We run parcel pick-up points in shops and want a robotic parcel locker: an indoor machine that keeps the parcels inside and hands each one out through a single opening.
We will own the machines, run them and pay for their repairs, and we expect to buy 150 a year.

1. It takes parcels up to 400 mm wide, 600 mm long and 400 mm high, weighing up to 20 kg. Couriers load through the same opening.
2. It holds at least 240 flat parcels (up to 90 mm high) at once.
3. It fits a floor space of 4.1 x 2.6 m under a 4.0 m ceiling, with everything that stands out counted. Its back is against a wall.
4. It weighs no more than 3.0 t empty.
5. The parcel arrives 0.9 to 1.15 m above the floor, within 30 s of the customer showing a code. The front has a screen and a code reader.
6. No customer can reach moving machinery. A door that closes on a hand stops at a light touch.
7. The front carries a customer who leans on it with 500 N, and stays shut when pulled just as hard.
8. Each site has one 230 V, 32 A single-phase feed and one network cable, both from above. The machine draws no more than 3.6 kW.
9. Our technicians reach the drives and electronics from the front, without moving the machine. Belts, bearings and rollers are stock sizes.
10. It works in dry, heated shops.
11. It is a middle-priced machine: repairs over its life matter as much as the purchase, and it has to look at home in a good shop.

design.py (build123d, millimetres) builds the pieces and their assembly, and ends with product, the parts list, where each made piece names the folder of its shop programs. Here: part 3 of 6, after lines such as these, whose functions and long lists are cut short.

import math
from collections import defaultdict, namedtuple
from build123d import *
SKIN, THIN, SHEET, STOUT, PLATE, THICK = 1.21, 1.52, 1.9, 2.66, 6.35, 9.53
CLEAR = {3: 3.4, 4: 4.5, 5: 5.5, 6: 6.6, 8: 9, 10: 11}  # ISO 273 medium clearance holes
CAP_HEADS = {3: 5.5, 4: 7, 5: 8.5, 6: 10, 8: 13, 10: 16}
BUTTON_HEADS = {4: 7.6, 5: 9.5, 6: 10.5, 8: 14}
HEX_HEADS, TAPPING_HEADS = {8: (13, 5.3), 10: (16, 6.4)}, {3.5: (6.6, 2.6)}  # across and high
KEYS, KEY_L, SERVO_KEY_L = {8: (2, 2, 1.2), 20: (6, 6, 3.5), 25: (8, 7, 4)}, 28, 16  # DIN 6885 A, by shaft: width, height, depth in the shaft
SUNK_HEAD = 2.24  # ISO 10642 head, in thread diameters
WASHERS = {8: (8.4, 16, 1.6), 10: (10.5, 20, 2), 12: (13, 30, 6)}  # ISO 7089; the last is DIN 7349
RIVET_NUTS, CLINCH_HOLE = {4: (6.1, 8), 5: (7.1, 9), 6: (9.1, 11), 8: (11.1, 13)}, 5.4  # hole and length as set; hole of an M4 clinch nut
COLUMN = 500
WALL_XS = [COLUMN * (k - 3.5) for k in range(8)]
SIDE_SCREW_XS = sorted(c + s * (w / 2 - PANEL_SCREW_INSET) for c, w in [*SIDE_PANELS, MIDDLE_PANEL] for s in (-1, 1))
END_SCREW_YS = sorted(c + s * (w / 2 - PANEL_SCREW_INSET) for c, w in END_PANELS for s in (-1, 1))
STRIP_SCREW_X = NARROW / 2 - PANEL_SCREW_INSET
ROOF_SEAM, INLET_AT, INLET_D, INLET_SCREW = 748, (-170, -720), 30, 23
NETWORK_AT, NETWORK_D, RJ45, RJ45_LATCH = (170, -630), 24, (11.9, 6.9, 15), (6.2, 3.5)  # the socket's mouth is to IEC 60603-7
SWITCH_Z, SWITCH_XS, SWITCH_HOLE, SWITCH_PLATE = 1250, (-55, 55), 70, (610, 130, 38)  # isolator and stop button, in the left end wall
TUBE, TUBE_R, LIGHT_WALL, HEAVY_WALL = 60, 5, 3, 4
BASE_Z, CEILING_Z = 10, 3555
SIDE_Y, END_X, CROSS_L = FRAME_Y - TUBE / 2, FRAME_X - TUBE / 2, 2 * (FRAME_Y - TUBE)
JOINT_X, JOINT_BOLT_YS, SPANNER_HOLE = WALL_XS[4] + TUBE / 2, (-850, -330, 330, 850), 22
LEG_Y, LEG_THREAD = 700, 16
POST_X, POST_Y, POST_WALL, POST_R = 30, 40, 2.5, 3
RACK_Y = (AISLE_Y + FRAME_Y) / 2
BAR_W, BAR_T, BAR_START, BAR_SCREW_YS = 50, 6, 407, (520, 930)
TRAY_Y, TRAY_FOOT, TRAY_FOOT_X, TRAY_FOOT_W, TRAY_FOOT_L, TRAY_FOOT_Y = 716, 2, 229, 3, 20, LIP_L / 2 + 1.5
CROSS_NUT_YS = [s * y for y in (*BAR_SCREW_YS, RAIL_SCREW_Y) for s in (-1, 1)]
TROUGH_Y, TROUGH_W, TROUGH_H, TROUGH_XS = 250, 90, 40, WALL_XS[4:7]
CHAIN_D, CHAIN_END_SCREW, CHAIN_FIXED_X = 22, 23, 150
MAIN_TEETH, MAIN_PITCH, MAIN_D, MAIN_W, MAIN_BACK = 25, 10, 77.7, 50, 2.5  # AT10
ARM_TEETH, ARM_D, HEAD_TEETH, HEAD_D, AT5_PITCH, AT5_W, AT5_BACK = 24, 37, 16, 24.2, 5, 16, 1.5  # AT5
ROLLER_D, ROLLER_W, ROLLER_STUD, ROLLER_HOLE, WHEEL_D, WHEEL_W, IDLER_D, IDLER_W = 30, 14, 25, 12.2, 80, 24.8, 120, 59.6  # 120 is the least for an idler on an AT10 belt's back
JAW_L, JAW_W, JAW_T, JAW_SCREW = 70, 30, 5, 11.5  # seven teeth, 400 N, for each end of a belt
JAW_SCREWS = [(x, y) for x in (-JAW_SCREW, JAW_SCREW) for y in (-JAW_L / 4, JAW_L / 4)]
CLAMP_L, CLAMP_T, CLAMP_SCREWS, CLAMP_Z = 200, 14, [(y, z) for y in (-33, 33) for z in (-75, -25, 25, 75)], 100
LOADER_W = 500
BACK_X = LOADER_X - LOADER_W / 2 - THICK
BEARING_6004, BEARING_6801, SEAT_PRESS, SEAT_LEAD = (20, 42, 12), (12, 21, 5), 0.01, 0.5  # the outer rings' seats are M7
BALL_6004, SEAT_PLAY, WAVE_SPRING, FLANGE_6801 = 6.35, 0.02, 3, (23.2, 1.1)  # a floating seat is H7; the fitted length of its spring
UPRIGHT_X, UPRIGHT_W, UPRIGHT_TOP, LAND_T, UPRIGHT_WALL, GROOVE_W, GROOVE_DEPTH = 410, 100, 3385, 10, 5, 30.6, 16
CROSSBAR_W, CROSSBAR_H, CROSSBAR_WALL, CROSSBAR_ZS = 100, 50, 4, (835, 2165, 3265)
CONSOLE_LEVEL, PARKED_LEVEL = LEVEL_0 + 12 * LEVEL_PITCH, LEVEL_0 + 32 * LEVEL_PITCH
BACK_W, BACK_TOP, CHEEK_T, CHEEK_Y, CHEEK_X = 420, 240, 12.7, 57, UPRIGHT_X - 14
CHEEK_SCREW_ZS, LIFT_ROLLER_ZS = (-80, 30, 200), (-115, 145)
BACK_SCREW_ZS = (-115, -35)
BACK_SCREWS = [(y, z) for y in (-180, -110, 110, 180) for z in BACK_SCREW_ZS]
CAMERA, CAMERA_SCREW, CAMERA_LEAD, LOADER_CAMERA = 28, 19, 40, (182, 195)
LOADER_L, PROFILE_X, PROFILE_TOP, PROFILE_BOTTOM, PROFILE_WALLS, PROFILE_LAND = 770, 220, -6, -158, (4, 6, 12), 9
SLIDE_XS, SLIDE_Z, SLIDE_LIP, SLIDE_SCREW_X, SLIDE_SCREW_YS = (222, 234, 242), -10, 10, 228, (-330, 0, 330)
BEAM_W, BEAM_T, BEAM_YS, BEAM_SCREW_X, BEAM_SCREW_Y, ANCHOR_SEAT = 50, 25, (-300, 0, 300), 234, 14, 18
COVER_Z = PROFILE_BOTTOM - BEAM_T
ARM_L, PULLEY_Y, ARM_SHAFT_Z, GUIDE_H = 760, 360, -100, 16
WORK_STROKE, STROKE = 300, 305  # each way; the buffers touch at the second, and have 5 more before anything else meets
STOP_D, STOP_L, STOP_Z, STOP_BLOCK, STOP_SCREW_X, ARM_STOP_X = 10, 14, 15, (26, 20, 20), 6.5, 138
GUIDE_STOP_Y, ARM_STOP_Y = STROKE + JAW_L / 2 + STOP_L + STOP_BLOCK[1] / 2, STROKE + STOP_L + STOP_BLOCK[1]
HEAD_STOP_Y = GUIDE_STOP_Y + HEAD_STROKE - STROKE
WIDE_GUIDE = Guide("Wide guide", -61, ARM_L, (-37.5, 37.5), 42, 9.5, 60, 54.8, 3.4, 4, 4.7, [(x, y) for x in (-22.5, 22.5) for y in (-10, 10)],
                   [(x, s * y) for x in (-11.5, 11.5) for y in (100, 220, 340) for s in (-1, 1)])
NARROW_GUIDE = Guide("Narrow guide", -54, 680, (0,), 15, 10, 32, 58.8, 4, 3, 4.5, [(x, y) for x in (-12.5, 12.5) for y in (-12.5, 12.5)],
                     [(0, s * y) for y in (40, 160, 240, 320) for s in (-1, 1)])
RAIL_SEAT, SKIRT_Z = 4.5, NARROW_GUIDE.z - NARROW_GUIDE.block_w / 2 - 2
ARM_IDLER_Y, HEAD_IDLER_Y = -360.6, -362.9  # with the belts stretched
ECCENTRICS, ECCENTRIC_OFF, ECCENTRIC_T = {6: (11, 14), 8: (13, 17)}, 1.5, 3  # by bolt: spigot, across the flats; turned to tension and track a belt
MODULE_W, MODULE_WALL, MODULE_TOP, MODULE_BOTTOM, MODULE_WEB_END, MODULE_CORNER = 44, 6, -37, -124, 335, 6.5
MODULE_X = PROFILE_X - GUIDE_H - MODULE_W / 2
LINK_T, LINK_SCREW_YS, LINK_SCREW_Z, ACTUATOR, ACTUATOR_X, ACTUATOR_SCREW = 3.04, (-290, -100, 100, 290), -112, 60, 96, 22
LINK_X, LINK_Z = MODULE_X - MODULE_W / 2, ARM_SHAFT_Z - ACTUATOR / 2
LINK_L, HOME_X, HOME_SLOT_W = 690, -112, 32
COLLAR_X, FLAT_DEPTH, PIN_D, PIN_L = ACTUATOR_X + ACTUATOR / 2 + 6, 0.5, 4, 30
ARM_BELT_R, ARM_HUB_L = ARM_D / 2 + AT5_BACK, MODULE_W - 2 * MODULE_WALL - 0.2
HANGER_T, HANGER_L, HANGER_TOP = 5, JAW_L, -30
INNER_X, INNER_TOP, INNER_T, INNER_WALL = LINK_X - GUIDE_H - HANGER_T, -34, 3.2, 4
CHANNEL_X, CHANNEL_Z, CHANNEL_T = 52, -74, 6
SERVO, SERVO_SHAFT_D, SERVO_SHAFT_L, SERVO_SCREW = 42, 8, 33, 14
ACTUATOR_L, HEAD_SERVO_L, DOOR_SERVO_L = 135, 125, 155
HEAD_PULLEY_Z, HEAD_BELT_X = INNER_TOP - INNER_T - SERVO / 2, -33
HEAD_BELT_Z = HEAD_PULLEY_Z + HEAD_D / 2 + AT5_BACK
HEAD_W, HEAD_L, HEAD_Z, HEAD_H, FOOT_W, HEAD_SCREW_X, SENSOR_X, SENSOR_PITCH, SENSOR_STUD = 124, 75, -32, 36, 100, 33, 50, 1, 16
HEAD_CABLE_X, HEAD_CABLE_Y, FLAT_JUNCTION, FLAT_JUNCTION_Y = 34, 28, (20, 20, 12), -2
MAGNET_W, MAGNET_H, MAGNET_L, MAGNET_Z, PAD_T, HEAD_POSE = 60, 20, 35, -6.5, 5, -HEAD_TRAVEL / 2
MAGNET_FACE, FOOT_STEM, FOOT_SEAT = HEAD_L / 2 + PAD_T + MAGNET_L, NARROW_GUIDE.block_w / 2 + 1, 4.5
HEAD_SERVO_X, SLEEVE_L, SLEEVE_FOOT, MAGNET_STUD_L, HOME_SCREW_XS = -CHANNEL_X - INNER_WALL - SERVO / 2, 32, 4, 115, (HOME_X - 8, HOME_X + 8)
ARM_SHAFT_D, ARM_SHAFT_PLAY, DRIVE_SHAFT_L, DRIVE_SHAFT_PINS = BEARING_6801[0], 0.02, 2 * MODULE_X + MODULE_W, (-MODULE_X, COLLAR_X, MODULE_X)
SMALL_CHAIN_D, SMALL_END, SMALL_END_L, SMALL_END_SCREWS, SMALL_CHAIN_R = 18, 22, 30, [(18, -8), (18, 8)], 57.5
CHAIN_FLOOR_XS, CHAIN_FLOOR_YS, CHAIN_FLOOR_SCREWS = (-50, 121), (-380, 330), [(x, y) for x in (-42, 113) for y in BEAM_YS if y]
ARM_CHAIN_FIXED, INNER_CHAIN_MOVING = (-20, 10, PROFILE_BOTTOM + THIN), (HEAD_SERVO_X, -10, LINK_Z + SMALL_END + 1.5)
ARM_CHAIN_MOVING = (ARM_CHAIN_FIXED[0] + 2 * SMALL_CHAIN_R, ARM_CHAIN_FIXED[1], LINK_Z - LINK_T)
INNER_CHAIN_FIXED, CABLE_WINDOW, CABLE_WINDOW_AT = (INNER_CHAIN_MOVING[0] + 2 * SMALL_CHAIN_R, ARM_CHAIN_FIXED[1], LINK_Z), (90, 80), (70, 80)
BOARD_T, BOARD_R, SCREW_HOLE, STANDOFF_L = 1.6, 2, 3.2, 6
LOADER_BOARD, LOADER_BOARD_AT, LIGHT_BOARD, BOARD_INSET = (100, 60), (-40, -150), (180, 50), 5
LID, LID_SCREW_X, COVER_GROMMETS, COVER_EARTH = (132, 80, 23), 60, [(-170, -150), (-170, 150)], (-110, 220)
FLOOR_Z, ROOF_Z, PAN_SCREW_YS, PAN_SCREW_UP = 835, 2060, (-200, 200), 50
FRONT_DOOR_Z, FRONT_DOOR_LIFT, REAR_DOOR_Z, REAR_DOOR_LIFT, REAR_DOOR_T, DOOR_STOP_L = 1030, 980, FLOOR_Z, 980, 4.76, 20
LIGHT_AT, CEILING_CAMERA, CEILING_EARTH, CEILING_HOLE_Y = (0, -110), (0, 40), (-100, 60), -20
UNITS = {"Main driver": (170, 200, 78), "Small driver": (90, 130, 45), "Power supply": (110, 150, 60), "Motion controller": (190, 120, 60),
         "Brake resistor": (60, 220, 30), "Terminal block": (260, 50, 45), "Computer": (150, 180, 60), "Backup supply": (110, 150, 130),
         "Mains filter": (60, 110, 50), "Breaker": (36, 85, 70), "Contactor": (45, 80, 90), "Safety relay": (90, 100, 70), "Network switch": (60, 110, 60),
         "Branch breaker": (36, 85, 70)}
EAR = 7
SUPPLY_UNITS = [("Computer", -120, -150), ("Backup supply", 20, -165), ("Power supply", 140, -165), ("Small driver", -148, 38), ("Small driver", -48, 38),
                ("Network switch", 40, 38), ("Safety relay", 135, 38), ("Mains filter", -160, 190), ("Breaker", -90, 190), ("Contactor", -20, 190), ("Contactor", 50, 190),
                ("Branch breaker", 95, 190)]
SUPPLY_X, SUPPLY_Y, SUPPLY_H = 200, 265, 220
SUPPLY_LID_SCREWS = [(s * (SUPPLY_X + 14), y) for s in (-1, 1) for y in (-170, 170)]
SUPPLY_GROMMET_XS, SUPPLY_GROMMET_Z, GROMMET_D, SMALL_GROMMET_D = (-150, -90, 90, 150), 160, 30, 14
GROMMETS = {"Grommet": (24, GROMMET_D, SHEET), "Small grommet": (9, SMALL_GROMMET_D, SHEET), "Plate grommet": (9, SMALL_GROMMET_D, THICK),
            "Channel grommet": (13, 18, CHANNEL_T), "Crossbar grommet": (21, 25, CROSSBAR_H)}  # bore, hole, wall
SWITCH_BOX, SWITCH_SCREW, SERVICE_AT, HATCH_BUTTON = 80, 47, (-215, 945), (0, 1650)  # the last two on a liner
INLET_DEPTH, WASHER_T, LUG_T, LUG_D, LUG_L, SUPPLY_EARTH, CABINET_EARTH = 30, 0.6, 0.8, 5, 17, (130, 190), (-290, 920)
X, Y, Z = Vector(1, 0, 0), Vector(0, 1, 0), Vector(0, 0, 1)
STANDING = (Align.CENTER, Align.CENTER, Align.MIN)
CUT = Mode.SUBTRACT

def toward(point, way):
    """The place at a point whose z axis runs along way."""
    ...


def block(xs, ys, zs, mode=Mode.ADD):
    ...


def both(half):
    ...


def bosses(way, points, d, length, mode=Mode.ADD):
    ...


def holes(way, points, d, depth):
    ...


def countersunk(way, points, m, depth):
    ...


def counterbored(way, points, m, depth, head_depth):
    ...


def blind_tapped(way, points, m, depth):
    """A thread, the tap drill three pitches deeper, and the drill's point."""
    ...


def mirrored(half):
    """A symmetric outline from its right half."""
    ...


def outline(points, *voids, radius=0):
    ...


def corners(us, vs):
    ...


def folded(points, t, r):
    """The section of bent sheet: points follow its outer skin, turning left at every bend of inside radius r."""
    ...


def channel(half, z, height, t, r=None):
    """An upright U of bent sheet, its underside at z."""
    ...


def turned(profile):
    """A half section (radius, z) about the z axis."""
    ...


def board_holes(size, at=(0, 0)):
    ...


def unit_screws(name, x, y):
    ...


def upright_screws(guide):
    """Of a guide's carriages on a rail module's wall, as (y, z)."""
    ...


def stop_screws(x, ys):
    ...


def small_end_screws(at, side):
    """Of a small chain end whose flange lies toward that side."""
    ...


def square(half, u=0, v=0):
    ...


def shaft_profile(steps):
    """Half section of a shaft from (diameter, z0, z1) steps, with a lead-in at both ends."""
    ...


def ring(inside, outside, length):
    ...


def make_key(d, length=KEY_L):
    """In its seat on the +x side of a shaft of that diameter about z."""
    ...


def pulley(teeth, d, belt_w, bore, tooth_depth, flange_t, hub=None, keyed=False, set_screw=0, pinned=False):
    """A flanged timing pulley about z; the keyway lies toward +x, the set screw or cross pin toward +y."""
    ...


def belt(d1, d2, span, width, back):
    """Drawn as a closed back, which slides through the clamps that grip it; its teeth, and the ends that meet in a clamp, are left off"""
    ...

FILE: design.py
def make_cheek():
    """About the mast's middle, at the tray level."""
    with BuildPart() as part:
        extrude(Plane.XZ * outline([(BACK_X, PROFILE_BOTTOM + 2), (BACK_X, BACK_TOP), (BACK_X - 30, BACK_TOP), (CHEEK_X, LIFT_ROLLER_ZS[1] + 25), (CHEEK_X, PROFILE_BOTTOM + 2)], radius=2),
                CHEEK_T / 2, both=True)
        holes(Y, [(UPRIGHT_X, -CHEEK_T / 2, z) for z in LIFT_ROLLER_ZS], 10, CHEEK_T)
        blind_tapped(-X, [(BACK_X, 0, z) for z in CHEEK_SCREW_ZS], 6, 18)
    return part.part


def clamp_plate(length, width, t, belt_w, back, pitch, screws, m):
    """Its face is at z = 0, with a toothed groove for the belt along y."""
    with BuildPart() as part:
        block(both(width / 2), both(length / 2), (0, -t))
        block(both(belt_w / 2 + 0.3), both(length / 2), (0, -back), CUT)
        with Locations((0, 0, -back)), GridLocations(0, pitch, 1, length // pitch):
            Box(belt_w + 0.6, pitch / 2, 2 * back, mode=CUT)
        holes(-Z, screws, m, t)
    return part.part


def make_lift_clamp():
    return clamp_plate(CLAMP_L, 82, CLAMP_T, MAIN_W, MAIN_BACK, MAIN_PITCH, CLAMP_SCREWS, 6)


def make_belt_jaw():
    return clamp_plate(JAW_L, JAW_W, JAW_T, AT5_W, AT5_BACK, AT5_PITCH, JAW_SCREWS, 4)


def make_camera():
    with BuildPart() as part:
        block(both(CAMERA_SCREW + 5), both(8), (0, 3))
        block(both(CAMERA / 2), both(CAMERA / 2), (0, 18))
        bosses(Z, [(0, 0, 18)], 16, 9)
        holes(Z, [(x, 0) for x in both(CAMERA_SCREW)], CLEAR[4], 3)
    return part.part


def side_profile_section():
    """A box, with a land inside its outer wall for each row of the back plate's screws."""
    inner, outer, floor = PROFILE_WALLS
    x0, x1, low, high = PROFILE_X, LOADER_W / 2, PROFILE_BOTTOM + floor, SLIDE_Z - 8
    lands = [p for z in BACK_SCREW_ZS for p in ((x1 - outer, z - 12), (x1 - PROFILE_LAND, z - 9), (x1 - PROFILE_LAND, z + 9), (x1 - outer, z + 12))]
    return outline([(x0, PROFILE_BOTTOM), (x1, PROFILE_BOTTOM), (x1, PROFILE_TOP), (SLIDE_XS[2] + 0.1, PROFILE_TOP), (SLIDE_XS[2] + 0.1, SLIDE_Z), (x0, SLIDE_Z)],
                   [(x0 + inner, low), (x1 - outer, low), *lands, (x1 - outer, high), (x0 + inner, high)])


def make_side_profile():
    inner, _, floor = PROFILE_WALLS
    with BuildPart() as part:
        extrude(Plane.XZ * side_profile_section(), LOADER_L / 2, both=True)
        holes(-X, [(LOADER_W / 2, y, z) for y, z in upright_screws(WIDE_GUIDE)], 8.5, PROFILE_LAND)
        holes(X, [(PROFILE_X, y, z) for y, z in upright_screws(WIDE_GUIDE)], CLEAR[4], inner)
        holes(-X, [(LOADER_W / 2, y, z) for y, z in BACK_SCREWS], 6, PROFILE_LAND)
        holes(Z, [(BEAM_SCREW_X, y + dy, PROFILE_BOTTOM) for y in BEAM_YS for dy in both(BEAM_SCREW_Y)], 6, floor)
        holes(-Z, [(SLIDE_SCREW_X, y, SLIDE_Z) for y in SLIDE_SCREW_YS], 4, 8)
    return part.part


def slide_rail_section():
    x0, x1, x2 = SLIDE_XS
    return outline([(x0, SLIDE_Z), (x2, SLIDE_Z), (x2, SLIDE_LIP), (x1 + 2, SLIDE_LIP), (x1, SLIDE_LIP - 4), (x1, -TRAY_FOOT), (x0, -TRAY_FOOT)])


def make_slide_rail():
    """The tray's feet run on it; both ends are ramps."""
    with BuildPart() as part:
        extrude(Plane.XZ * slide_rail_section(), LOADER_L / 2, both=True)
        for s in (-1, 1):
            split(bisect_by=Plane(origin=(0, s * (LOADER_L / 2 + SLIDE_Z), 0), z_dir=(0, s, 1)), keep=Keep.BOTTOM)
        countersunk(-Z, [(SLIDE_SCREW_X, y, -TRAY_FOOT) for y in SLIDE_SCREW_YS], 4, -SLIDE_Z)
    return part.part


def beam(middle):
    with BuildPart() as part:
        block(both(LOADER_W / 2), both(BEAM_W / 2), (COVER_Z, PROFILE_BOTTOM))
        holes(Z, [(x, y, COVER_Z) for x in both(BEAM_SCREW_X) for y in both(BEAM_SCREW_Y)], CLEAR[6], BEAM_T)
        if middle:
            counterbored(Z, [(x + dx, y, COVER_Z) for x in both(MODULE_X) for dx, y in JAW_SCREWS], 4, BEAM_T, ANCHOR_SEAT)
            blind_tapped(-Z, [(x, y, PROFILE_BOTTOM) for x, y in small_end_screws(ARM_CHAIN_FIXED, -1) + stop_screws(ARM_STOP_X, [0])], 4, 9)
            blind_tapped(Y, [(x, -BEAM_W / 2, COVER_Z + BEAM_T / 2) for x in HOME_SCREW_XS], 3, 8)
        else:
            blind_tapped(-Z, [(x, 0, PROFILE_BOTTOM) for x, y in CHAIN_FLOOR_SCREWS if y > 0], 4, 9)
    return part.part


def make_cross_beam():
    return beam(False)


def make_middle_beam():
    return beam(True)


def make_belt_anchor():
    """Holds the lower run of an arm belt to the housing."""
    with BuildPart() as part:
        block(both(JAW_W / 2), both(JAW_L / 2), (PROFILE_BOTTOM, ARM_SHAFT_Z - ARM_BELT_R))
        holes(Z, [(x, y, PROFILE_BOTTOM) for x, y in JAW_SCREWS], CLEAR[4], ARM_SHAFT_Z - PROFILE_BOTTOM)
    return part.part


def make_chain_floor():
    """The arm's energy chain slides on it from beam to beam"""
    with BuildPart() as part:
        extrude(outline(corners(CHAIN_FLOOR_XS, CHAIN_FLOOR_YS), radius=5), THIN, dir=Z)
        holes(Z, CHAIN_FLOOR_SCREWS + small_end_screws(ARM_CHAIN_FIXED, -1), CLEAR[4], THIN)
    return part.part


def make_small_chain_end():
    """End bracket and strain relief of a chain that lies on its side along y."""
    with BuildPart() as part:
        Box(SMALL_END, SMALL_END_L, SMALL_END, align=STANDING)
        block((0, SMALL_END_SCREWS[0][0] + 6), both(SMALL_END_L / 2), (0, 3))
        holes(Y, [(0, -SMALL_END_L / 2, SMALL_END / 2)], SMALL_CHAIN_D + 1, SMALL_END_L)
        holes(Z, SMALL_END_SCREWS, CLEAR[4], 3)
    return part.part


def make_chain_post():
    """Hangs under the inner loader's deck, and holds the moving end of its chain below the drive shaft"""
    screws, low, high = small_end_screws(INNER_CHAIN_MOVING, -1), INNER_CHAIN_MOVING[2], INNER_TOP - INNER_T
    with BuildPart() as part:
        with Locations((screws[0][0], INNER_CHAIN_MOVING[1], low)):
            Box(15, SMALL_END_L, high - low, align=STANDING)
        for way, z in ((Z, low), (-Z, high)):
            blind_tapped(way, [(x, y, z) for x, y in screws], 4, 9)
    return part.part

def make_stop_block():
    """A buffer stands out from its -y face, along the travel."""
    _, length, h = STOP_BLOCK
    with BuildPart() as part:
        Box(*STOP_BLOCK, align=STANDING)
        countersunk(-Z, [(x, y, h) for x, y in stop_screws(0, [0])], 4, h)
        blind_tapped(Y, [(0, -length / 2, STOP_Z)], 4, 7)
    return part.part


def make_eccentric(m):
    """About its bolt; its hexagon lies on the wall at z = 0."""
    spigot, across = ECCENTRICS[m]
    with BuildPart() as part:
        with BuildSketch(), Locations((0, -ECCENTRIC_OFF)):
            RegularPolygon(across / 2, 6, major_radius=False)
        extrude(amount=ECCENTRIC_T)
        bosses(-Z, [(0, -ECCENTRIC_OFF, 0)], spigot, INNER_WALL - 0.2)
        holes(-Z, [(0, 0, ECCENTRIC_T)], m + 0.1, ECCENTRIC_T + INNER_WALL)
    return part.part


def make_bottom_cover():
    bottom = COVER_Z - SHEET
    with BuildPart() as part:
        extrude(Plane.YZ * channel(LOADER_L / 2, bottom, BEAM_T + 1, SHEET), LOADER_W / 2, both=True)
        holes(Z, [(x, y + dy, bottom) for x in both(BEAM_SCREW_X) for y in BEAM_YS for dy in both(BEAM_SCREW_Y)], CLEAR[6], SHEET)
        holes(Z, [(x, y, bottom) for x, y in board_holes(LOADER_BOARD, LOADER_BOARD_AT)], 4.2, SHEET)
        holes(Z, [(LOADER_BOARD_AT[0] + x, LOADER_BOARD_AT[1], bottom) for x in both(LID_SCREW_X)], 3.8, SHEET)
        holes(Z, [(x, y, bottom) for x, y in COVER_GROMMETS], GROMMET_D, SHEET)
        holes(Z, [(*COVER_EARTH, bottom)], CLEAR[5], SHEET)
    return part.part


def make_junction_lid():
    length, width, height = LID
    with BuildPart() as part:
        with BuildSketch():
            RectangleRounded(length, width, 5)
        extrude(amount=height)
        with BuildSketch():
            RectangleRounded(length - 4, width - 4, 3)
        extrude(amount=height - 2, mode=CUT)
        bosses(Z, [(x, 0, 0) for x in both(LID_SCREW_X)], 10, height)
        holes(Z, [(x, 0, 0) for x in both(LID_SCREW_X)], 2.7, 12)
        block(both(42), both(width), (0, 15), CUT)
    return part.part


def bare_board(size):
    with BuildPart() as part:
        with BuildSketch():
            RectangleRounded(*size, BOARD_R)
        extrude(amount=BOARD_T)
        holes(Z, board_holes(size), SCREW_HOLE, BOARD_T)
    return part.part


def make_loader_board():
    return bare_board(LOADER_BOARD)


def make_light_board():
    return bare_board(LIGHT_BOARD)


def make_standoff():
    return ring(3, 4.2, STANDOFF_L)


def make_home_sensor():
    """On the middle beam; it sees the bridge of the connection plate when the arm is home."""
    with BuildPart() as part:
        block((HOME_SCREW_XS[0] - 6, HOME_SCREW_XS[1] + 6), (-BEAM_W / 2, -BEAM_W / 2 - 10), (COVER_Z + 2, LINK_Z - LINK_T - 4))
        holes(-Y, [(x, -BEAM_W / 2, COVER_Z + BEAM_T / 2) for x in HOME_SCREW_XS], CLEAR[3], 10)
    return part.part


def rail_module_section():
    x, wall = MODULE_W / 2, MODULE_WALL
    return outline(mirrored([(x - wall, ARM_SHAFT_Z - wall / 2), (x - wall, MODULE_BOTTOM), (x, MODULE_BOTTOM), (x, MODULE_TOP), (x - wall, MODULE_TOP), (x - wall, ARM_SHAFT_Z + wall / 2)]))


def make_rail_module():
    """An H profile with the belt round its web: the drive pulley runs between two flanged 6801 bearings, the idler on a bolt in two eccentrics. Either wall takes either guide."""
    with BuildPart() as part:
        extrude(Plane.XZ * rail_module_section(), ARM_L / 2, both=True)
        with BuildSketch(Plane.XY.offset(ARM_SHAFT_Z)), Locations(*[(0, y) for y in both(MODULE_WEB_END + 40)]):
            RectangleRounded(MODULE_W - 2 * MODULE_WALL, 80, MODULE_CORNER)
        extrude(amount=MODULE_WALL, both=True, mode=CUT)
        seat = BEARING_6801[1] - SEAT_PRESS
        holes(X, [(-MODULE_W / 2, PULLEY_Y, ARM_SHAFT_Z)], seat, MODULE_W)
        holes(X, [(-MODULE_W / 2, ARM_IDLER_Y, ARM_SHAFT_Z - ECCENTRIC_OFF)], ECCENTRICS[8][0] + 0.1, MODULE_W)
        for s in (-1, 1):
            x = s * MODULE_W / 2
            with Locations(toward((x, PULLEY_Y, ARM_SHAFT_Z), -X * s)):
                Cone(seat / 2 + SEAT_LEAD, seat / 2, SEAT_LEAD, align=STANDING, mode=CUT)
            for guide in (WIDE_GUIDE, NARROW_GUIDE):
                holes(-X * s, [(x, y, guide.z + z) for z, y in guide.rail_screws], guide.m, MODULE_WALL)
            holes(-X * s, [(x, y, z) for z, y in stop_screws(NARROW_GUIDE.z, both(GUIDE_STOP_Y))], 4, MODULE_WALL)
            holes(-X * s, [(x, y, LINK_SCREW_Z) for y in LINK_SCREW_YS], 5, MODULE_WALL)
    return part.part


def ball_track(half):
    return [(half, 5.5), (half - 1.2, 6.7), (half, 7.9)]


def make_guide_rail(guide):
    """Its holes are 40 apart; only those that take a screw are drawn"""
    half = guide.rail_w / 2
    with BuildPart() as part:
        extrude(Plane.XZ * outline(mirrored([(half, 0), *ball_track(half), (half, guide.rail_h)])), guide.length / 2, both=True)
        counterbored(-Z, [(x, y, guide.rail_h) for x, y in guide.rail_screws], guide.m, guide.rail_h, RAIL_SEAT)
    return part.part


def make_guide_carriage(guide):
    half, side = guide.rail_w / 2 + 0.03, guide.block_w / 2
    with BuildPart() as part:
        extrude(Plane.XZ * outline(mirrored([(half, guide.rail_h + 0.03), *ball_track(half)[::-1], (half, guide.skirt), (side, guide.skirt), (side, GUIDE_H)])), guide.block_l / 2, both=True)
        holes(-Z, [(x, y, GUIDE_H) for x, y in guide.block_screws], guide.m, guide.thread)
    return part.part


# The connection plate's clinch nuts: those that lie under it, and those that lie on it.
LINK_NUTS = small_end_screws(INNER_CHAIN_FIXED, 1), small_end_screws(ARM_CHAIN_MOVING, -1) + stop_screws(ARM_STOP_X, both(ARM_STOP_Y))


def make_connection_plate():
    """It is the floor of the inner loader's chain. The home sensor looks at two long slots, and at the bridge between them."""
    under, bridge = LINK_Z - LINK_T, -BEAM_W / 2 - 5
    with BuildPart() as part:
        extrude(Plane.XZ * channel(LINK_X, under, LINK_SCREW_Z + 9 - under, LINK_T), LINK_L / 2, both=True)
        block((ACTUATOR_X - 36, ACTUATOR_X + 36), (0, PULLEY_Y + ACTUATOR / 2), (under, LINK_Z))
        block((INNER_CHAIN_MOVING[0] - SMALL_END, INNER_CHAIN_FIXED[0] + SMALL_END), (0, -LOADER_L / 2), (under, LINK_Z))
        with BuildSketch(Plane.XY.offset(LINK_Z)):
            with Locations(CABLE_WINDOW_AT):
                RectangleRounded(*CABLE_WINDOW, 15)
            with Locations(*[(HOME_X, bridge + y) for y in both(STROKE / 2)]):
                SlotOverall(STROKE - HOME_SLOT_W, HOME_SLOT_W, rotation=90)
        extrude(amount=-LINK_T, mode=CUT)
        holes(-Z, [(x, y, LINK_Z) for x, y in square(ACTUATOR_SCREW, ACTUATOR_X, PULLEY_Y)], CLEAR[5], LINK_T)
        holes(-Z, [(x, y, LINK_Z) for nuts in LINK_NUTS for x, y in nuts], CLINCH_HOLE, LINK_T)
        holes(X, [(-LINK_X, y, LINK_SCREW_Z) for y in LINK_SCREW_YS], CLEAR[5], 2 * LINK_X)
    return part.part


def make_drive_shaft():
    """It slides through bearings, pulleys and gearbox by hand, and lines them up before their screws are tightened; three cross pins carry the torque."""
    with BuildPart() as part:
        revolve(turned(shaft_profile([(ARM_SHAFT_D - ARM_SHAFT_PLAY, *both(DRIVE_SHAFT_L / 2))])), Axis.Z)
        holes(-Y, [(0, ARM_SHAFT_D / 2, z) for z in DRIVE_SHAFT_PINS], PIN_D - SEAT_PRESS, ARM_SHAFT_D)
    return part.part


def make_cross_pin():
    with BuildPart() as part:
        Cylinder(PIN_D / 2, PIN_L, align=STANDING)
        chamfer(part.edges().filter_by(GeomType.CIRCLE), 0.4)
    return part.part


def make_arm_pulley():
    return pulley(ARM_TEETH, ARM_D, AT5_W, ARM_SHAFT_D, 1.2, 1, hub=(14.8, ARM_HUB_L - 2 * FLANGE_6801[1]), pinned=True)


def make_arm_idler():
    return pulley(ARM_TEETH, ARM_D, AT5_W, 8.05, 1.2, 1, hub=(14.8, ARM_HUB_L))


def make_arm_belt():
    return belt(ARM_D, ARM_D, PULLEY_Y - ARM_IDLER_Y, AT5_W, AT5_BACK)


def servo_body(size, length):
    """A right-angle gearbox about the origin, with the motor, its encoder and its keyed socket toward -y."""
    with BuildPart() as part:
        Box(size, size, size)
        with BuildSketch(Plane.XZ.offset(size / 2)) as motor:
            Rectangle(size - 2, size - 2)
            chamfer(motor.vertices(), size / 9)
        extrude(amount=length - 20)
        bosses(-Y, [(0, 20 - size / 2 - length, 0)], size - 8, 20)
        bosses(-Y, [(0, -size / 2 - length, 0)], 18, 10)
    return part.part


def make_arm_actuator():
    with BuildPart() as part:
        add(servo_body(ACTUATOR, ACTUATOR_L))
        holes(X, [(-ACTUATOR / 2, 0, 0)], 24.1, ACTUATOR)
        holes(Z, [(x, y, -ACTUATOR / 2) for x, y in square(ACTUATOR_SCREW)], 5, 10)
    return part.part


def make_arm_actuator_sleeve():
    """The hollow output, with a collar for the cross pin."""
    with BuildPart() as part:
        bosses(X, [(-ACTUATOR / 2 - 3, 0, 0)], 24, ACTUATOR + 15)
        bosses(X, [(ACTUATOR / 2 + 0.1, 0, 0)], 30, 11.9)
        bosses(X, [(-ACTUATOR / 2 - 3, 0, 0)], 30, 2.9)
        holes(X, [(-ACTUATOR, 0, 0)], ARM_SHAFT_D, 2 * ACTUATOR)
        holes(Z, [(COLLAR_X - ACTUATOR_X, 0, -PIN_L / 2)], PIN_D, PIN_L)
    return part.part


def small_servo(length):
    with BuildPart() as part:
        add(servo_body(SERVO, length))
        holes(-X, [(SERVO / 2, 0, 0)], SERVO_SHAFT_D + 0.1, 25)
        for s in (-1, 1):
            holes(-Z * s, [(x, y, s * SERVO / 2) for x, y in square(SERVO_SCREW)], 4, 9)
    return part.part


def make_head_servo():
    return small_servo(HEAD_SERVO_L)


def make_door_servo():
    return small_servo(DOOR_SERVO_L)


def servo_output():
    """With its key toward +y, and a flat for the set screw."""
    with BuildPart() as part:
        bosses(X, [(SERVO / 2 - 24.9, 0, 0)], SERVO_SHAFT_D, 24.9 + SERVO_SHAFT_L)
        block((SERVO / 2 + 6, SERVO + SERVO_SHAFT_L), both(SERVO_SHAFT_D), (SERVO_SHAFT_D / 2 - FLAT_DEPTH, SERVO_SHAFT_D), CUT)
        with Locations(toward((SERVO / 2 + SERVO_SHAFT_L - 1 - SERVO_KEY_L / 2, 0, 0), X)):
            add(make_key(SERVO_SHAFT_D, SERVO_KEY_L))
    return part.part


def make_head_servo_output():
    return servo_output()


def make_door_servo_output():
    return servo_output()


def hanger_section():
    """From the inner loader's flange, over the module's wall, down to the belt's upper run."""
    foot, t = ARM_SHAFT_Z + ARM_BELT_R, HANGER_T
    return outline([(INNER_X, SKIRT_Z), (INNER_X + t, SKIRT_Z), (INNER_X + t, HANGER_TOP - t), (MODULE_X - t / 2, HANGER_TOP - t), (MODULE_X - t / 2, foot + t),
                    (MODULE_X - JAW_W / 2, foot + t), (MODULE_X - JAW_W / 2, foot), (MODULE_X + JAW_W / 2, foot), (MODULE_X + JAW_W / 2, foot + t), (MODULE_X + t / 2, foot + t),
                    (MODULE_X + t / 2, HANGER_TOP), (INNER_X, HANGER_TOP)], radius=0.6)


def make_hanger():
    with BuildPart() as part:
        extrude(Plane.XZ * hanger_section(), HANGER_L / 2, both=True)
        holes(X, [(INNER_X, y, z) for y, z in upright_screws(NARROW_GUIDE)], CLEAR[3], HANGER_T)
        holes(Z, [(MODULE_X + x, y, ARM_SHAFT_Z + ARM_BELT_R) for x, y in JAW_SCREWS], CLEAR[4], HANGER_T)
        holes(-Z, [(MODULE_X + x, y, HANGER_TOP) for x, y in JAW_SCREWS if x < 0], 7.5, HANGER_T)
    return part.part


def inner_loader_section():
    under = INNER_TOP - INNER_T
    return outline(mirrored([(CHANNEL_X + INNER_WALL, CHANNEL_Z - CHANNEL_T), (CHANNEL_X + INNER_WALL, under), (INNER_X - INNER_WALL, under), (INNER_X - INNER_WALL, SKIRT_Z),
                             (INNER_X, SKIRT_Z), (INNER_X, INNER_TOP), (CHANNEL_X, INNER_TOP), (CHANNEL_X, CHANNEL_Z)]))


DECK_SCREWS = square(SERVO_SCREW, HEAD_SERVO_X, PULLEY_Y) + small_end_screws(INNER_CHAIN_MOVING, -1)


def make_inner_loader():
    """A deck with a channel down its middle for the head's rail and belt."""
    with BuildPart() as part:
        extrude(Plane.XZ * inner_loader_section(), ARM_L / 2, both=True)
        for s in (-1, 1):
            holes(-X * s, [(s * INNER_X, y, z) for y, z in upright_screws(NARROW_GUIDE)], CLEAR[3], INNER_WALL)
        holes(-Z, [(x, y, CHANNEL_Z) for x, y in NARROW_GUIDE.rail_screws], 3, CHANNEL_T)
        holes(-Z, [(x, y, CHANNEL_Z) for x, y in stop_screws(0, both(HEAD_STOP_Y))], 4, CHANNEL_T)
        holes(-Z, [(HEAD_CABLE_X, HEAD_CABLE_Y, CHANNEL_Z)], GROMMETS["Channel grommet"][1], CHANNEL_T)
        countersunk(-Z, [(x, y, INNER_TOP) for x, y in DECK_SCREWS], 4, INNER_T)
        for y, z in ((PULLEY_Y, HEAD_PULLEY_Z), (HEAD_IDLER_Y, HEAD_PULLEY_Z - ECCENTRIC_OFF)):
            holes(-X, [(-CHANNEL_X, y, z)], ECCENTRICS[6][0] + 0.1, INNER_WALL)
            holes(X, [(-INNER_X, y, z)], 17, INNER_WALL)  # the way for the drill, and for the idler's spanner
    return part.part


def make_head_pulley():
    return pulley(HEAD_TEETH, HEAD_D, AT5_W, SERVO_SHAFT_D, 1.2, 1, keyed=True, set_screw=4)


def make_head_idler():
    with BuildPart() as part:
        add(pulley(HEAD_TEETH, HEAD_D, AT5_W, 9, 1.2, 1))
        bosses(Z, [(0, 0, 0.1 - CHANNEL_X + SLEEVE_FOOT - HEAD_BELT_X)], 14, SLEEVE_L - SLEEVE_FOOT - 0.2)
        holes(Z, [(0, 0, -50)], 9, 100)
    return part.part


def make_head_idler_sleeve():
    """The idler's fixed part, which its bolt clamps to the wall."""
    with BuildPart() as part:
        revolve(turned([(3.1, 0), (8, 0), (8, SLEEVE_FOOT), (4.48, SLEEVE_FOOT), (4.48, SLEEVE_L), (3.1, SLEEVE_L)]), Axis.Z)
    return part.part


def make_head_belt():
    return belt(HEAD_D, HEAD_D, PULLEY_Y - HEAD_IDLER_Y, AT5_W, AT5_BACK)


def head_foot_section():
    return outline(mirrored([(FOOT_STEM, CHANNEL_Z + GUIDE_H), (FOOT_STEM, HEAD_BELT_Z), (FOOT_W / 2, HEAD_BELT_Z), (FOOT_W / 2, HEAD_Z)]))


def make_head_foot():
    with BuildPart() as part:
        extrude(Plane.XZ * head_foot_section(), JAW_L / 2, both=True)
        counterbored(-Z, [(x, y, HEAD_Z) for x, y in NARROW_GUIDE.block_screws], 3, 30, FOOT_SEAT)
        counterbored(-Z, [(HEAD_BELT_X + x, y, HEAD_Z) for x, y in JAW_SCREWS], 4, 15, 6)
        holes(-Z, [(x, 0, HEAD_Z) for x in both(HEAD_SCREW_X)], 5, 15)
    return part.part


def make_magnet_block():
    with BuildPart() as part:
        block(both(HEAD_W / 2), both(HEAD_L / 2), (HEAD_Z, HEAD_Z + HEAD_H))
        counterbored(-Z, [(x, 0, HEAD_Z + HEAD_H) for x in both(HEAD_SCREW_X)], 5, HEAD_H, 6)
        holes(Y, [(0, -HEAD_L / 2, MAGNET_Z)], CLEAR[6], HEAD_L)
        for s in (-1, 1):
            holes(-Y * s, [(s * SENSOR_X, s * HEAD_L / 2, MAGNET_Z)], 8, 20)  # M8 x 1, the sensors' thread of IEC 60947-5-2
            holes(Y, [(s * SENSOR_X, -HEAD_L / 2, MAGNET_Z)], 8 - SENSOR_PITCH, HEAD_L)
    return part.part


def make_magnet_pad():
    """Lets the magnet lie flat on the tray plate."""
    with BuildPart() as part:
        with BuildSketch():
            RectangleRounded(MAGNET_W, MAGNET_H, PAD_T)
            Circle(CLEAR[6] / 2, mode=CUT)
        extrude(amount=PAD_T)
    return part.part


def make_electromagnet():
    """A bar magnet with its back at z = 0; the coil shows between its three poles, which cover the tray plate's end wherever the tray's side play puts it."""
    with BuildPart() as part:
        Box(MAGNET_W, MAGNET_H, MAGNET_L, align=STANDING)
        with Locations((0, 0, MAGNET_L)), GridLocations(0, MAGNET_H / 2, 1, 2):
            Box(MAGNET_W, MAGNET_H / 4, 1, mode=CUT)
        holes(Z, [(0, 0, 0)], 6, 17)
    return part.part


def make_magnet_stud():
    with BuildPart() as part:
        bosses(-Z, [(0, 0, 0)], 6, MAGNET_STUD_L)
    return part.part


def make_tray_sensor():
    with BuildPart() as part:
        bosses(Z, [(0, 0, -SENSOR_STUD)], 8, MAGNET_FACE - HEAD_L / 2 + SENSOR_STUD - 2)
        with BuildSketch():
            RegularPolygon(6.5, 6, major_radius=False)
        extrude(amount=4)
    return part.part


def make_flat_junction():
    """Clamps an end of the head's flat cable, and takes four plugs."""
    with BuildPart() as part:
        Box(*FLAT_JUNCTION, align=STANDING)
        chamfer(part.edges().group_by(Axis.Z)[-1], 1)
    return part.part


# ---------------------------------------------------------------- electrics and standard parts

def make_unit(name):
    """A bought driver, supply or switchgear, with a row of terminals and cooling slots; the rail that some clip onto is drawn as two ears"""
    w, length, h = UNITS[name]
    with BuildPart() as part:
        block(both(w / 2), both(length / 2), (0, h))
        block(both(10), both(length / 2 + 2 * EAR), (0, 3))
        block(both(w / 2), (-length / 2, 14 - length / 2), (h - 12, h), CUT)
        with Locations((0, 7 - length / 2, h - 12)), GridLocations(10, 0, min(int(w / 10) - 1, 12), 1):
            Box(7, 10, 8, align=STANDING)
        if length > 120:
            with Locations((0, length / 4, h)), GridLocations(12, 0, int(w / 12) - 2, 1):
                Box(4, length / 3, 4, mode=CUT)
        holes(Z, unit_screws(name, 0, 0), CLEAR[4], 3)
    return part.part


SUPPLY_NUTS = [p for name, *at in SUPPLY_UNITS for p in unit_screws(name, *at)] + SUPPLY_LID_SCREWS


def make_supply_base():
    """Lies on the console's two foot bars; its ends are turned up, and air enters by the slots in the front one."""
    with BuildPart() as part:
        extrude(Plane.YZ * channel(SUPPLY_Y, 0, SUPPLY_H, SHEET), SUPPLY_X, both=True)
        block(both(COLUMN / 2 + 16), both(SUPPLY_Y - 25), (0, SHEET))
        holes(Z, [(x, RACK_Y - y, 0) for x in both(COLUMN / 2) for y in BAR_SCREW_YS], CLEAR[8], SHEET)
        holes(Z, SUPPLY_NUTS, CLINCH_HOLE, SHEET)
        with BuildSketch(Plane.XZ.offset(SUPPLY_Y)), Locations((0, 70)), GridLocations(120, 16, 3, 4):
            SlotOverall(90, 6)
        extrude(amount=-SHEET, mode=CUT)
        holes(Z, [SUPPLY_EARTH], CLEAR[5], SHEET)
        holes(-Y, [(x, SUPPLY_Y, SUPPLY_GROMMET_Z) for x in SUPPLY_GROMMET_XS], GROMMET_D, SHEET)
    return part.part


def make_supply_lid():
    x, top = SUPPLY_X + 1 + SKIN, SUPPLY_H + 1 + SKIN
    with BuildPart() as part:
        extrude(Plane.XZ * folded([(x, SHEET + 20), (x, top), (-x, top), (-x, SHEET + 20)], SKIN, SKIN), SUPPLY_Y, both=True)
        for s in (-1, 1):
            foot = folded([(x - SKIN, SHEET + 20), (x - SKIN, SHEET), (x + 20, SHEET)], SKIN, SKIN)
            extrude(Plane.XZ * (foot if s > 0 else mirror(foot, Plane.YZ, mode=Mode.PRIVATE)), SUPPLY_Y, both=True)
        with BuildSketch(Plane.XY.offset(top)), GridLocations(120, 16, 3, 6):
            SlotOverall(90, 6)
        extrude(amount=-SKIN, mode=CUT)
        holes(Z, [(x, y, SHEET) for x, y in SUPPLY_LID_SCREWS], CLEAR[4], SKIN)
    return part.part


def rotary_switch():
    with BuildPart() as part:
        add(switch_box())
        bosses(Z, [(0, 0, 42)], 40, 5)
        block(both(18), both(5), (47, 62))
    return part.part


def make_isolator():
    return rotary_switch()


def make_service_switch():
    return rotary_switch()


def make_stop_button():
    with BuildPart() as part:
        add(switch_box())
        bosses(Z, [(0, 0, 42)], 22, 10)
        bosses(Z, [(0, 0, 52)], 40, 10)
        fillet(part.edges().sort_by(Axis.Z)[-1], 5)
    return part.part


def switch_box():
    with BuildPart() as part:
        with BuildSketch():
            RectangleRounded(SWITCH_BOX, SWITCH_BOX, 5)
        extrude(amount=42)
        block(both(SWITCH_SCREW + 6), both(8), (0, 3))
        holes(Z, [(x, 0) for x in both(SWITCH_SCREW)], CLEAR[4], 3)
    return part.part


def make_mains_inlet():
    """The recess takes a locking 32 A connector."""
    with BuildPart() as part:
        with BuildSketch():
            RectangleRounded(2 * INLET_SCREW + 12, INLET_D + 10, 4)
        extrude(amount=3)
        bosses(-Z, [(0, 0, 0)], INLET_D, INLET_DEPTH)
        holes(-Z, [(0, 0, 3)], INLET_D - 4, INLET_DEPTH - 6)
        with Locations((0, 0, 9 - INLET_DEPTH)), PolarLocations(7, 3):
            Box(2, 6, 14, align=STANDING)
        holes(Z, [(x, 0) for x in both(INLET_SCREW)], CLEAR[4], 3)
    return part.part


def make_network_socket():
    """The site's network cable plugs in from above, and the router's from below."""
    (w, h, depth), (latch_w, latch_h) = RJ45, RJ45_LATCH
    with BuildPart() as part:
        with BuildSketch():
            RectangleRounded(2 * INLET_SCREW + 12, NETWORK_D + 10, 4)
        extrude(amount=3)
        bosses(-Z, [(0, 0, 0)], NETWORK_D, INLET_DEPTH)
        for zs in ((3 - depth, 3), (-INLET_DEPTH, depth - INLET_DEPTH)):
            block(both(w / 2), both(h / 2), zs, CUT)
            block(both(latch_w / 2), (0, h / 2 + latch_h), zs, CUT)
        holes(Z, [(x, 0) for x in both(INLET_SCREW)], CLEAR[4], 3)
    return part.part


def make_toothed_washer():
    with BuildPart() as part:
        with BuildSketch():
            Circle(5)
            Circle(5.3 / 2, mode=CUT)
            with PolarLocations(5, 11):
                Rectangle(2.4, 0.8, mode=CUT)
        extrude(amount=WASHER_T)
    return part.part


def make_earth_lug():
    with BuildPart() as part:
        bosses(Z, [(0, 0, 0)], 10, LUG_T)
        block((0, LUG_L), both(2), (0, LUG_T))
        bosses(-X, [(LUG_L, 0, LUG_D / 2 + 0.2)], LUG_D, 8)
        holes(Z, [(0, 0, 0)], 5.3, LUG_T)
    return part.part


def make_grommet(name):
    bore, hole, wall = GROMMETS[name]
    r = hole / 2
    with BuildPart() as part:
        revolve(turned([(bore / 2, -3), (r, -3), (r + 1.2, 0), (r, 0), (r, wall), (r + 1.2, wall), (r, wall + 3), (bore / 2, wall + 3)]), Axis.Z)
    return part.part


def make_washer(m):
    return ring(*WASHERS[m])


def make_nut(m, across, height, flange=0, collar=0):
    """flange: the diameter of a serrated flange; collar: the height of a nylon insert's."""
    with BuildPart() as part:
        with BuildSketch():
            RegularPolygon(across / 2, 6, major_radius=False)
        extrude(amount=height)
        if flange:
            bosses(Z, [(0, 0, 0)], flange, 1.1)
        if collar:
            bosses(Z, [(0, 0, height)], across - 1.5, collar)
        holes(Z, [(0, 0, 0)], m, height + collar)
    return part.part


def make_rivet_nut(m):
    """A knurled flush-head nut, with its thread in its far end; the bulge that setting raises behind the wall is left off"""
    d, length = RIVET_NUTS[m]
    with BuildPart() as part:
        bosses(-Z, [(0, 0, 0)], d, length)
        holes(-Z, [(0, 0, 0)], m, length)
        holes(-Z, [(0, 0, 0)], m + 0.6, length - m - 1)
    return part.part


def make_clinch_nut():
    with BuildPart() as part:
        revolve(turned([(2, -0.9), (CLINCH_HOLE / 2, -0.9), (CLINCH_HOLE / 2, 0), (3.95, 0), (3.95, 2), (2, 2)]), Axis.Z)
    return part.part


def make_screw(kind, m, length):
    """The head bears at z = 0, and the shank points to -z."""
    r, tip = m / 2, min(0.12 * m, 0.6)
    if kind == "Button screw":
        rim, top = BUTTON_HEADS[m] / 2, 0.55 * m
        head = [(r, 0), (rim, 0), (rim, 0.15 * top), (0.85 * rim, 0.5 * top), (0.45 * rim, top)]
    elif kind == "Countersunk screw":
        top, head = 0, [(r, -(SUNK_HEAD - 1) * r), (SUNK_HEAD * r, 0)]
    elif kind == "Set screw":
        top, head = 0, [(r, 0)]
    elif kind == "Tapping screw":
        d, top = TAPPING_HEADS[m]
        head = [(r, 0), (d / 2, 0), (d / 2, 0.6 * top), (0.35 * d, top)]
    else:
        top, head = m, [(r, 0), (CAP_HEADS[m] / 2, 0), (CAP_HEADS[m] / 2, 0.9 * m), (0.45 * CAP_HEADS[m], m)]
    with BuildPart() as part:
        revolve(turned([(0, -length), (r - tip, -length), (r, tip - length), *head, (0, top)]), Axis.Z)
        with BuildSketch(Plane.XY.offset(top)):
            RegularPolygon((0.39 if kind == "Screw" else 0.25 if kind == "Set screw" else 0.3) * m, 6, major_radius=False)
        extrude(amount=-0.4 * m, mode=CUT)
    return part.part


def make_hex_screw(m, length):
    (across, top), r = HEX_HEADS[m], m / 2
    with BuildPart() as part:
        revolve(turned([(0, -length), (r - 0.6, -length), (r, 0.6 - length), (r, 0), (0, 0)]), Axis.Z)
        with BuildSketch():
            RegularPolygon(across / 2, 6, major_radius=False)
        extrude(amount=top)
    return part.part


# ---------------------------------------------------------------- assembly

STANDARDS = {"Screw": "ISO4762", "Button screw": "ISO7380", "Countersunk screw": "ISO10642", "Set screw": "ISO4026", "Hex screw": "ISO4017"}
HALF_TURN, ALONG_Y = Rot(0, 0, 180), Rot(-90, 0, 0)
CONSOLE_COLUMN = Pos(0, -RACK_Y, 0)
FRAME_EARTH = Location(Plane(origin=(WALL_XS[3], -TROUGH_Y, CEILING_Z - WASHER_T), x_dir=-Y, z_dir=-Z))
MAST_EARTH = Location(Plane(origin=(CABINET_EARTH[0], CROSSBAR_W / 2 - WASHER_T, CABINET_EARTH[1]), x_dir=Z, z_dir=-Y))
BOX_EARTH, CONSOLE_EARTH = Pos(*SUPPLY_EARTH, SHEET + WASHER_T), Pos(*CEILING_EARTH, ROOF_Z + SHEET + WASHER_T) * HALF_TURN
LOADER_EARTH, UPSIDE_DOWN = Pos(*COVER_EARTH, COVER_Z + WASHER_T) * HALF_TURN, Rot(0, 180, 0)
SWITCH_PLATE_AT = toward((WALL_XS[0] - POST_X / 2 - SWITCH_PLATE[2], -RACK_Y, SWITCH_Z), X)
LOADERS = (("left", -1, CONSOLE_LEVEL), ("right", 1, PARKED_LEVEL))
INTERLOCKS = {"left": {"after": {"rear door": REAR_DOOR_LIFT}}, "right": {}}  # the loader behind the console reaches in only while the rear door is open
PLACES, BODIES, SCREWS = defaultdict(list), defaultdict(list), {}
JOINS, JOINTS, STOPS, COUPLES, DRIVES, TOOLS, CABLES = [], [], [], [], [], [], []
LADDERS = defaultdict(list)  # by column's middle, row and level

class Bench:
    """A unit in the making: where it stands in the machine, the body it moves with, and the steps that build it."""

    def __init__(self, name, body, at=Location()):
        self.name, self.body, self.at, self.steps = name, body, at, []

    def aside(self, name, body=None, at=Location()):
        return Bench(name, body or self.body, self.at * at)

    def point(self, p):
        return [round(v, 3) for v in (self.at * Pos(p)).position]

    def way(self, v):
        return [round(c, 5) for c in (self.at * Pos(v)).position - self.at.position]

    def copy(self, piece, at=Location(), body=None):
        PLACES[piece].append(self.at * at)
        BODIES[body or self.body].append(name := f"{piece}-{len(PLACES[piece])}")
        return name

    def step(self, names, side=None, travel=60):
        """side: the way the pieces come from, or a list of moves from their place outward."""
        how = {} if side is None else {"path": [self.way(v) for v in side]} if isinstance(side, list) else {"from": self.way(side), "travel": travel}
        self.steps.append({"put": list(names), **how})
        return list(names)

    def put(self, piece, places, side=None, travel=60, body=None):
        names = self.step([self.copy(piece, at, body) for at in (places if isinstance(places, list) else [places])], side, travel)
        return names if isinstance(places, list) else names[0]

    def fit(self, unit, side, travel=60):
        self.steps.append({"group": unit.name, "steps": unit.steps})
        self.step(["@" + unit.name], side, travel)

    def thread_on(self, piece, at):
        """A belt goes round its pulleys while they are slack, and before its clamps are closed; here it is listed after them"""
        self.steps.append({"put": [name := self.copy(piece, at)], "in_place": "threaded"})
        return name

    def screws(self, kind, m, length, way, points, body=None, out=None):
        """out: the moves that lead on to the outside, where the screws' own line doesn't. On the mast and the loaders each gets thread-locking fluid"""
        SCREWS[piece := f"{kind} M{m}x{length}"] = (kind, m, length)
        return self.put(piece, [toward(p, -way) for p in points], [-way * (length + 2), *out] if out else -way, length + 2, body)

    def stud_on(self, piece, way, points):
        """A roller, buffer or sensor that screws in by its own stud, and stands out along way."""
        return self.put(piece, [toward(p, way) for p in points], way, 18)

    def bolts(self, m, length, way, points, out=None):
        """Cap screws on washers, for slots and for aluminium."""
        self.put(f"Washer M{m}", [toward(p, -way) for p in points], [-way * 10, *out] if out else -way, 10)
        self.screws("Screw", m, length, way, [Vector(p) - way * WASHERS[m][2] for p in points], out=out)

    def rivet_nuts(self, host, m, way, points):
        join("crimp", host, *self.put(f"Rivet nut M{m}", [toward(p, -way) for p in points], -way, RIVET_NUTS[m][1] + 2))

    def clinch_nuts(self, host, way, points):
        join("press", host, *self.put("Clinch nut", [toward(p, -way) for p in points], -way, 6))

    def grommets(self, host, piece, way, points):
        """points: on the face where the hole begins that runs along way; they are pushed in from its other end."""
        join("snap", host, *self.put(piece, [toward(p, way) for p in points], way, GROMMETS[piece][2] + 8))

    def track_rollers(self, way, points, plate):
        """Eccentric stud rollers, turned until they touch the rail and locked by their nuts."""
        self.put("Track roller", [toward(p, way) for p in points], way, ROLLER_STUD + 2)
        for piece, depth in (("Washer M12", plate), ("Roller nut", plate + WASHERS[12][2])):
            self.put(piece, [toward(Vector(p) - way * depth, -way) for p in points], -way, ROLLER_STUD - depth + 2)

    def set_screw(self, m, length, at, radius, body=None):
        """In the wheel at that place, from its +y side onto the shaft."""
        tip, out = (at * Pos(0, radius, 0)).position, (at * Pos(Y)).position - at.position
        self.screws("Set screw", m, length, -out, [tip + out * length], body)

    def bearing(self, piece, at, seat, shaft_body, path=None):
        """seat: the copy that it is pressed into, if it doesn't float."""
        outer, inner = self.copy(piece + " outer", at), self.copy(piece + " inner", at, shaft_body)
        self.step([outer, inner], path or at.position - (at * Pos(Z)).position, 20)
        if seat:
            join("press", seat, outer)  # such a seat is M7 and a main shaft k5; both are drawn within a hundredth of the ring's size
        return inner

    def joint(self, name, kind, at, axis, on=None, **more):
        JOINTS.append({"name": name, "type": kind, "on": on or self.body, "moves": name, "at": self.point(at), "axis": self.way(axis), **more})

    def slide(self, name, at, axis, ends, **more):
        """ends: for each end of the range, its value and the two copies that meet there."""
        self.joint(name, "slide", at, axis, range=[end for end, *_ in ends], **more)
        STOPS.extend({"joint": name, "at": end, "between": pair} for end, *pair in ends)

    def electrics(self, units, place):
        for name, u, v in units:
            at = place(u, v)
            way = (at * Pos(Z)).position - at.position
            self.put(name, at, way, 40)
            self.screws("Button screw", 4, 8, -way, [(at * Pos(x, y, 3)).position for x, y in unit_screws(name, 0, 0)])

    def eared(self, piece, at, ears, ear_t=3, out=None):
        """A bought part that two M4 screws hold by its ears."""
        way = (at * Pos(Z)).position - at.position
        name = self.put(piece, at, way, 40)
        self.screws("Button screw", 4, 8, -way, [(at * Pos(x, y, ear_t)).position for x, y in ears], out=out)
        return name

    def chain_end(self, at):
        self.eared("Chain end", at, [(0, y) for y in both(CHAIN_END_SCREW)], 4)

    def small_chain_end(self, at, length=8):
        way = (at * Pos(Z)).position - at.position
        self.put("Small chain end", at, way, 30)
        self.screws("Button screw", 4, length, -way, [(at * Pos(x, y, 3)).position for x, y in SMALL_END_SCREWS])

    def switch(self, piece, at, out=None):
        self.eared(piece, at, [(x, 0) for x in both(SWITCH_SCREW)], out=out)

    def stop_block(self, at):
        way = (at * Pos(Z)).position - at.position
        name = self.put("Stop block", at, way, 30)
        self.screws("Countersunk screw", 4, 25, -way, [(at * Pos(x, y, STOP_BLOCK[2])).position for x, y in stop_screws(0, [0])])
        return name

    def end_stops(self, at, y):
        """Two buffers on their blocks, which face each other along y of that place."""
        buffers = []
        for place in (at * HALF_TURN * Pos(0, y, 0), at * Pos(0, y, 0)):
            self.stop_block(place)
            out, up = ((place * Pos(way)).position - place.position for way in (-Y, Z))
            buffers.append(self.put("Guide buffer", toward((place * Pos(0, -STOP_BLOCK[1] / 2, STOP_Z)).position, out), [out * 6, up * 30]))
        return buffers

    def eccentric(self, m, point, side, path):
        self.put(f"Eccentric M{m}", Location(Plane(origin=point, x_dir=Y * side, z_dir=X * side)), path, 10)

    def earth_stud(self, at, sheet=0):
        """A ring lug on a toothed washer, under a screw of its own; through sheet, the screw takes a nut."""
        way = (at * Pos(Z)).position - at.position
        self.put("Toothed washer", at * Pos(0, 0, -WASHER_T), way, 20)
        self.put("Earth lug", at, way, 20)
        self.screws("Button screw", 5, 10, -way, [at.position + way * LUG_T])
        if sheet:
            self.put("Nut M5", toward(at.position - way * (WASHER_T + sheet), -way), -way, 10)

    def board(self, piece, size, at, sheet):
        """On four standoffs in the sheet, whose far face is z = 0 of that place."""
        way = (at * Pos(Z)).position - at.position
        join("press", sheet, *self.put("Standoff", [at * Pos(p) for p in board_holes(size)], -way, 10))
        self.put(piece, at * Pos(0, 0, STANDOFF_L), way, 30)
        self.screws("Screw", 3, 6, -way, [(at * Pos(x, y, STANDOFF_L + BOARD_T)).position for x, y in board_holes(size)])


def join(kind, first, *others):
    JOINS.extend([first, other, kind] for other in others)


def couple(follows, drive, between, **how):
    COUPLES.append({"follows": follows, "drive": drive, "between": between, **how})


def drive(joint, motor, output, watts, ratio, per_turn, efficiency, speed, brake, overload):
    """The force at the slide from a 3000 rpm servo, its gearing, and the travel for one turn after the gearing. overload: the driver's current limit, set to what the belt or rack bears."""
    force = watts / (3000 / 60) * ratio * efficiency / (per_turn / 1000)
    DRIVES.append({"joint": joint, "by": [motor, output], "rated": round(force, -1), "peak": round(overload * force, -1), "speed": speed, "brake": brake})


def build_frames(house, name, z, turn):
    """The console module's frame and the three-column module's, welded apart and bolted together."""
    on_floor, modules = z < TUBE, (("Long side tube", -END_X, WALL_XS[:5]), ("Short side tube", END_X, WALL_XS[5:]))
    for k, (side_piece, end_x, xs) in enumerate(modules):
        frame = house.aside(f"{name} {k + 1}", at=Pos(0, 0, z))
        front = frame.put(side_piece, Pos(0, -SIDE_Y, 0))
        crosses = frame.put("Cross tube", [Pos(x, 0, 0) * turn for x in xs], Y)
        joints = frame.put("Joint tube", [Pos(JOINT_X + TUBE / 2, 0, 0)], Y) if k else []
        end = frame.put("End tube", Pos(end_x, 0, 0), Y)
        back = frame.put(side_piece, Pos(0, SIDE_Y, 0), Y)
        for tube in (front, back):
            join("weld", tube, *crosses, *joints, end)
        inward, top = (turn * Pos(Z)).position, Z * TUBE / 2
        for x, tube in zip(xs, crosses):
            frame.rivet_nuts(tube, 8, -inward, [Vector(x, y) + inward * TUBE / 2 for y in CROSS_NUT_YS])
            if x in (TROUGH_XS if on_floor else [FRAME_EARTH.position.X]):
                frame.rivet_nuts(tube, 5, -inward, [(turn * Pos(x, TROUGH_Y, TUBE / 2)).position])
        own = [x for x in (both(STRIP_SCREW_X) if on_floor else SIDE_SCREW_XS) if (x > JOINT_X) == k]
        if own:
            frame.rivet_nuts(front, 5, -Z, [top + (x, -SIDE_Y, 0) for x in own])
        if on_floor:
            frame.put("Levelling leg", [Pos(x, y, -z) for x in xs for y in both(LEG_Y)], -Z, 75)
        else:
            frame.rivet_nuts(back, 5, -Z, [top + (x, SIDE_Y, 0) for x in own])
            frame.rivet_nuts(end, 5, -Z, [top + (end_x, y, 0) for y in END_SCREW_YS])
        house.fit(frame, Z, 100)
    house.screws("Screw", 8, 16, X, [(JOINT_X - HEAVY_WALL, y, z) for y in JOINT_BOLT_YS], out=[-X * TUBE])
    house.put("Nut M8", [toward((JOINT_X + LIGHT_WALL, y, z), X) for y in JOINT_BOLT_YS], X, TUBE)
